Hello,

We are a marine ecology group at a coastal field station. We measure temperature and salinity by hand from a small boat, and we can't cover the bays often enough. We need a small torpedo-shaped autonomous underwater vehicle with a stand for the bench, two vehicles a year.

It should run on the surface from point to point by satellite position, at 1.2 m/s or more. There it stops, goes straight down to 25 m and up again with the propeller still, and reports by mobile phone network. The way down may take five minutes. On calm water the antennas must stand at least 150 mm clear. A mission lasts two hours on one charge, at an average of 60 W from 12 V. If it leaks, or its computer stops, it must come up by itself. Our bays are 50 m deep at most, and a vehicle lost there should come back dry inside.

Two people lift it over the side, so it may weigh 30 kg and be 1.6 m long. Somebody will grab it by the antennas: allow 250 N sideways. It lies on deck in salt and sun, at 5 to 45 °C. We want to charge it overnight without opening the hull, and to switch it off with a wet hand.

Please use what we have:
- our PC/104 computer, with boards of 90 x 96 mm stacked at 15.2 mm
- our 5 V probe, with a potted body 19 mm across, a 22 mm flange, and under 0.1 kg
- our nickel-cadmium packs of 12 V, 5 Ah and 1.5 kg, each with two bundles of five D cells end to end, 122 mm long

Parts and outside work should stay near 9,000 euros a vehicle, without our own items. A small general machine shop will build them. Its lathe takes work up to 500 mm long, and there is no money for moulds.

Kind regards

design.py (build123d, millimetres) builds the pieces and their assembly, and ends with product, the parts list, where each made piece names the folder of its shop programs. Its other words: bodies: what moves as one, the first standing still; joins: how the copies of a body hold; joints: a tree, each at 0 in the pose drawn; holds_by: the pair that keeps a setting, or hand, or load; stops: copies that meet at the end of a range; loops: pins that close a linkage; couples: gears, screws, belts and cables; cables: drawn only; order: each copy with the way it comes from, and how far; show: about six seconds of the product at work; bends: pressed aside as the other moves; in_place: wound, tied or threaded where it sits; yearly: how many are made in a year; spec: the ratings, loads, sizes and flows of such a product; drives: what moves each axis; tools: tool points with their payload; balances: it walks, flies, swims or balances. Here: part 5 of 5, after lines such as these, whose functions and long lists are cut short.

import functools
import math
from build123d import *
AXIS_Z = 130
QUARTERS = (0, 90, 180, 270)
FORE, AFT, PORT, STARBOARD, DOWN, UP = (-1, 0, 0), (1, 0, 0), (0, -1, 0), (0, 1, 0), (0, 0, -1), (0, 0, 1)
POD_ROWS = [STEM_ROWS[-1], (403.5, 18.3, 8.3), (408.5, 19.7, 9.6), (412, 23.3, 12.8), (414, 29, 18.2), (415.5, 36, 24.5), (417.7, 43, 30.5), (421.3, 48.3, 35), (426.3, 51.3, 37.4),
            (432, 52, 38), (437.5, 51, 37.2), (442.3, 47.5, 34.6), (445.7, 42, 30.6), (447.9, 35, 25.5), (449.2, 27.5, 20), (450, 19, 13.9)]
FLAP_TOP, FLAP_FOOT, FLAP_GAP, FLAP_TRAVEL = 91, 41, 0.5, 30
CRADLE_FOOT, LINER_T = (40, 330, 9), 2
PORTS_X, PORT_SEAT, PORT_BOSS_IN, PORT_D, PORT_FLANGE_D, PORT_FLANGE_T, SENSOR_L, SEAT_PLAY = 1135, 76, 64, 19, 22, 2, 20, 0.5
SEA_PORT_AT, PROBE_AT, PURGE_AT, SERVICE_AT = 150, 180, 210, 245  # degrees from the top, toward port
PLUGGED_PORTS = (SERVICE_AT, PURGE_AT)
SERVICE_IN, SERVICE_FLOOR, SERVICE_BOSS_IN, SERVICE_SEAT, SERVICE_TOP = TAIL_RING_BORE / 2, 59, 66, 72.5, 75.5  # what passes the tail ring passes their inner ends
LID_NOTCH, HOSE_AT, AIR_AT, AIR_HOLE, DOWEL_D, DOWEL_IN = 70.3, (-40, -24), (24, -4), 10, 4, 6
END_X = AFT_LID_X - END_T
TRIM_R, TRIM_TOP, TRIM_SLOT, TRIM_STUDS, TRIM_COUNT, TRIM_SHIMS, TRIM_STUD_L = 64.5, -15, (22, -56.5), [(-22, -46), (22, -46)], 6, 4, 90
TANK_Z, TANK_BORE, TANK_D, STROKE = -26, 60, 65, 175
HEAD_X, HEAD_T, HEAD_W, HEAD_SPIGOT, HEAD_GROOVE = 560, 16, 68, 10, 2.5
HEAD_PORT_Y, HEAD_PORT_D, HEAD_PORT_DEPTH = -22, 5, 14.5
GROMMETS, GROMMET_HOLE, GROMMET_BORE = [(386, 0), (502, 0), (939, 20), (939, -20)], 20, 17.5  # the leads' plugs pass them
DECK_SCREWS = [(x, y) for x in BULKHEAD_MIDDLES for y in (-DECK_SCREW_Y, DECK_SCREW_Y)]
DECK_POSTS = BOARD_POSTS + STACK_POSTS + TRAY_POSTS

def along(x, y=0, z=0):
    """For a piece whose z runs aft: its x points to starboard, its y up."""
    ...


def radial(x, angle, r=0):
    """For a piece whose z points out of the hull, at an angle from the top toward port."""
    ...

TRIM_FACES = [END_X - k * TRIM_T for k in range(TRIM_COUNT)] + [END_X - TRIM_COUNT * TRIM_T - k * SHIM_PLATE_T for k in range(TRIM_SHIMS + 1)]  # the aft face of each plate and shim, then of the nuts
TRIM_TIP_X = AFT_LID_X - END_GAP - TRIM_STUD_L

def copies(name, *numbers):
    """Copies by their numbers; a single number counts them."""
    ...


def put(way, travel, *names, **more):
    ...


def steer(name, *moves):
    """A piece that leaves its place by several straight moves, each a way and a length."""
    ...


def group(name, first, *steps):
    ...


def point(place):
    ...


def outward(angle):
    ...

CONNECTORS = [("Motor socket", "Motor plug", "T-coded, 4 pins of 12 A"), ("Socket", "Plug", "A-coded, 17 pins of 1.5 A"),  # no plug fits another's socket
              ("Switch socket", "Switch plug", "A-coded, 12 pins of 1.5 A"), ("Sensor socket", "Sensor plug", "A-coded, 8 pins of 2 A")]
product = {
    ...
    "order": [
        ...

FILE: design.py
        group("chassis", "Deck-1", put(UP, 10, *copies("Grommet", len(GROMMETS))),
              put(DOWN, 10, *copies("Reed switch", 2)), put(DOWN, 10, *copies("Reed screw", 4)), put(UP, 10, *copies("Standoff", len(DECK_POSTS))),
              put(DOWN, 30, "@piston unit"), put(AFT, 105, "@end bulkhead"), put(DOWN, 30, "@pack 1"), put(DOWN, 30, "@pack 2"), put(UP, 15, *copies("Deck screw", len(DECK_SCREWS))), put(FORE, 10, "Leak probe-5"),
              put(UP, 20, "Position board-1", "Power board-1", "Capture board-1", "Motion board-1", "Motor driver-1", "Computer-1", "Mobile modem-1", "Radio modem-1"),
              put(UP, 10, "Satellite receiver-1", *copies("Stack standoff", 4), *copies("Modem screw", 4)), put(UP, 20, "Communication board-1"), put(UP, 20, "@disk"),
              put(UP, 10, *copies("Board screw", len(DECK_POSTS)))),
        group("fore lid", "Fore lid-1", put(AFT, 15, "Lid O-ring-1"), put(FORE, 20, "Relief valve-1")),
        *[group(f"tie nut {n}", f"Tie nut-{n}", put(AFT, 35, f"Tie spring-{n}"), put(AFT, 10, f"Tie O-ring-{n}")) for n in (1, 2)],
        group("capsule tube", "Capsule tube-1", put(FORE, 10, "Capsule collar-1"), put(AFT, 10, "Capsule collar-2")),
        # The tie rods pass all bulkheads and pick up the chassis nuts last; these clamp only the end bulkhead, on the heat studs
        group("capsule", "Aft lid-1", put(AFT, 30, *copies("Heat stud", 2), *copies("Antenna jack", 3), *[f"{name}-1" for name, _, _ in CONNECTORS], "Compass socket-1", "Hose fitting-2", "Purge fitting-1", "Lid dowel-1"),
              put(FORE, 15, "Hose fitting-1", "Lid O-ring-2"), put(FORE, 30, "@chassis"), put(PORT, 25, "Chassis nut-1"), put(STARBOARD, 25, "Chassis nut-2"), put(FORE, 750, *copies("Tie rod", 2)),
              {"put": ["Tank hose-1"], "in_place": "threaded"},
              *[steer(c, (FORE, x - TRIM_TIP_X + 1), (DOWN, 60))
                for c, x in zip(copies("Trim plate", TRIM_COUNT) + copies("Trim shim", TRIM_SHIMS) + copies("Trim nut", 2), TRIM_FACES + TRIM_FACES[-1:])],
              put(FORE, 770, "@capsule tube"), put(FORE, 40, "@fore lid"), *[put(FORE, 30, f"@tie nut {n}") for n in (1, 2)],
              put(AFT, 40, *copies("Heat strap", 2)), put(AFT, 10, *copies("Strap screw", 2))),
        # Leads and hoses are plugged in while nose and tail stand 100 off, and fold back into their loops as these close
        group("vehicle", "@middle", put(FORE, 45, "@nose"), put(AFT, 830, "@capsule"), put(AFT, 40, *copies("Antenna plug", 3), "Compass plug-1", *[f"{name}-1" for _, name, _ in CONNECTORS]),
              put(AFT, 100, "@tail"), *[{"put": [f"{name} hose-1"], "in_place": "threaded"} for name in ("Sea", "Purge")],
              *[put(outward(a), 20, *copies("Hull screw", n, n + 4)) for n, a in enumerate(QUARTERS, 1)],
              *[put(outward(a), 20, f"@plug {n}") for n, a in enumerate(PLUGGED_PORTS, 1)]),
        # The vehicle is laid into both cradles at once
        {"put": ["@cradle 1"]}, put(UP, 100, "@vehicle"), put(DOWN, 100, "@cradle 2")],
    "show": [
        {"move": {"main switch": 30}, "seconds": 0.4},
        {"move": {"propeller": 720, "yaw": FLAP_TRAVEL}, "seconds": 1, "steady": True},
        {"move": {"propeller": 1800, "yaw": -FLAP_TRAVEL}, "seconds": 1.2, "steady": True},
        {"move": {"propeller": 2700, "yaw": 0, "pitch": FLAP_TRAVEL, "piston": STROKE}, "seconds": 1.5, "steady": True},
        {"move": {"propeller": 3600, "pitch": -FLAP_TRAVEL, "piston": 0}, "seconds": 1.5, "steady": True},
        {"move": {"propeller": 3960, "pitch": 0}, "seconds": 0.6}],
    "spec": {
        "size": [1440, CRADLE_FOOT[1], AXIS_Z + POD_ROWS[-1][0]], "grams": 25800,
        "volts": 12, "watts": 60, "run_hours": 2,
        # Empty, 0.3 kg of lift keeps the mast out of the sea; full, it is 0.2 kg heavy and drifts down at about 0.12 m/s; 0.5 m/s takes a dive under power, 23 degrees down
        # At 3800 rpm the propeller takes 0.12 N m and gives 13 N at 1.5 m/s, against 11 N of drag
        "loads": [{"in": "Tank tube-1", "bar": 2.5}, {"joint": "piston", "newtons": 710}, {"joint": "propeller", "newton_metres": 0.13}],
        "flows": [{"of": "water", "bar": 2.5, "in": point(radial(PORTS_X, SEA_PORT_AT, PORT_SEAT)), "out": [HEAD_X + HEAD_T + 5, HEAD_PORT_Y, AXIS_Z + TANK_Z], "bore": 3},
                  {"of": "air", "bar": 0.2, "in": point(radial(PORTS_X, PURGE_AT, SERVICE_FLOOR + 1)), "out": point(along(END_X, *AIR_AT)), "bore": 2}]},
}
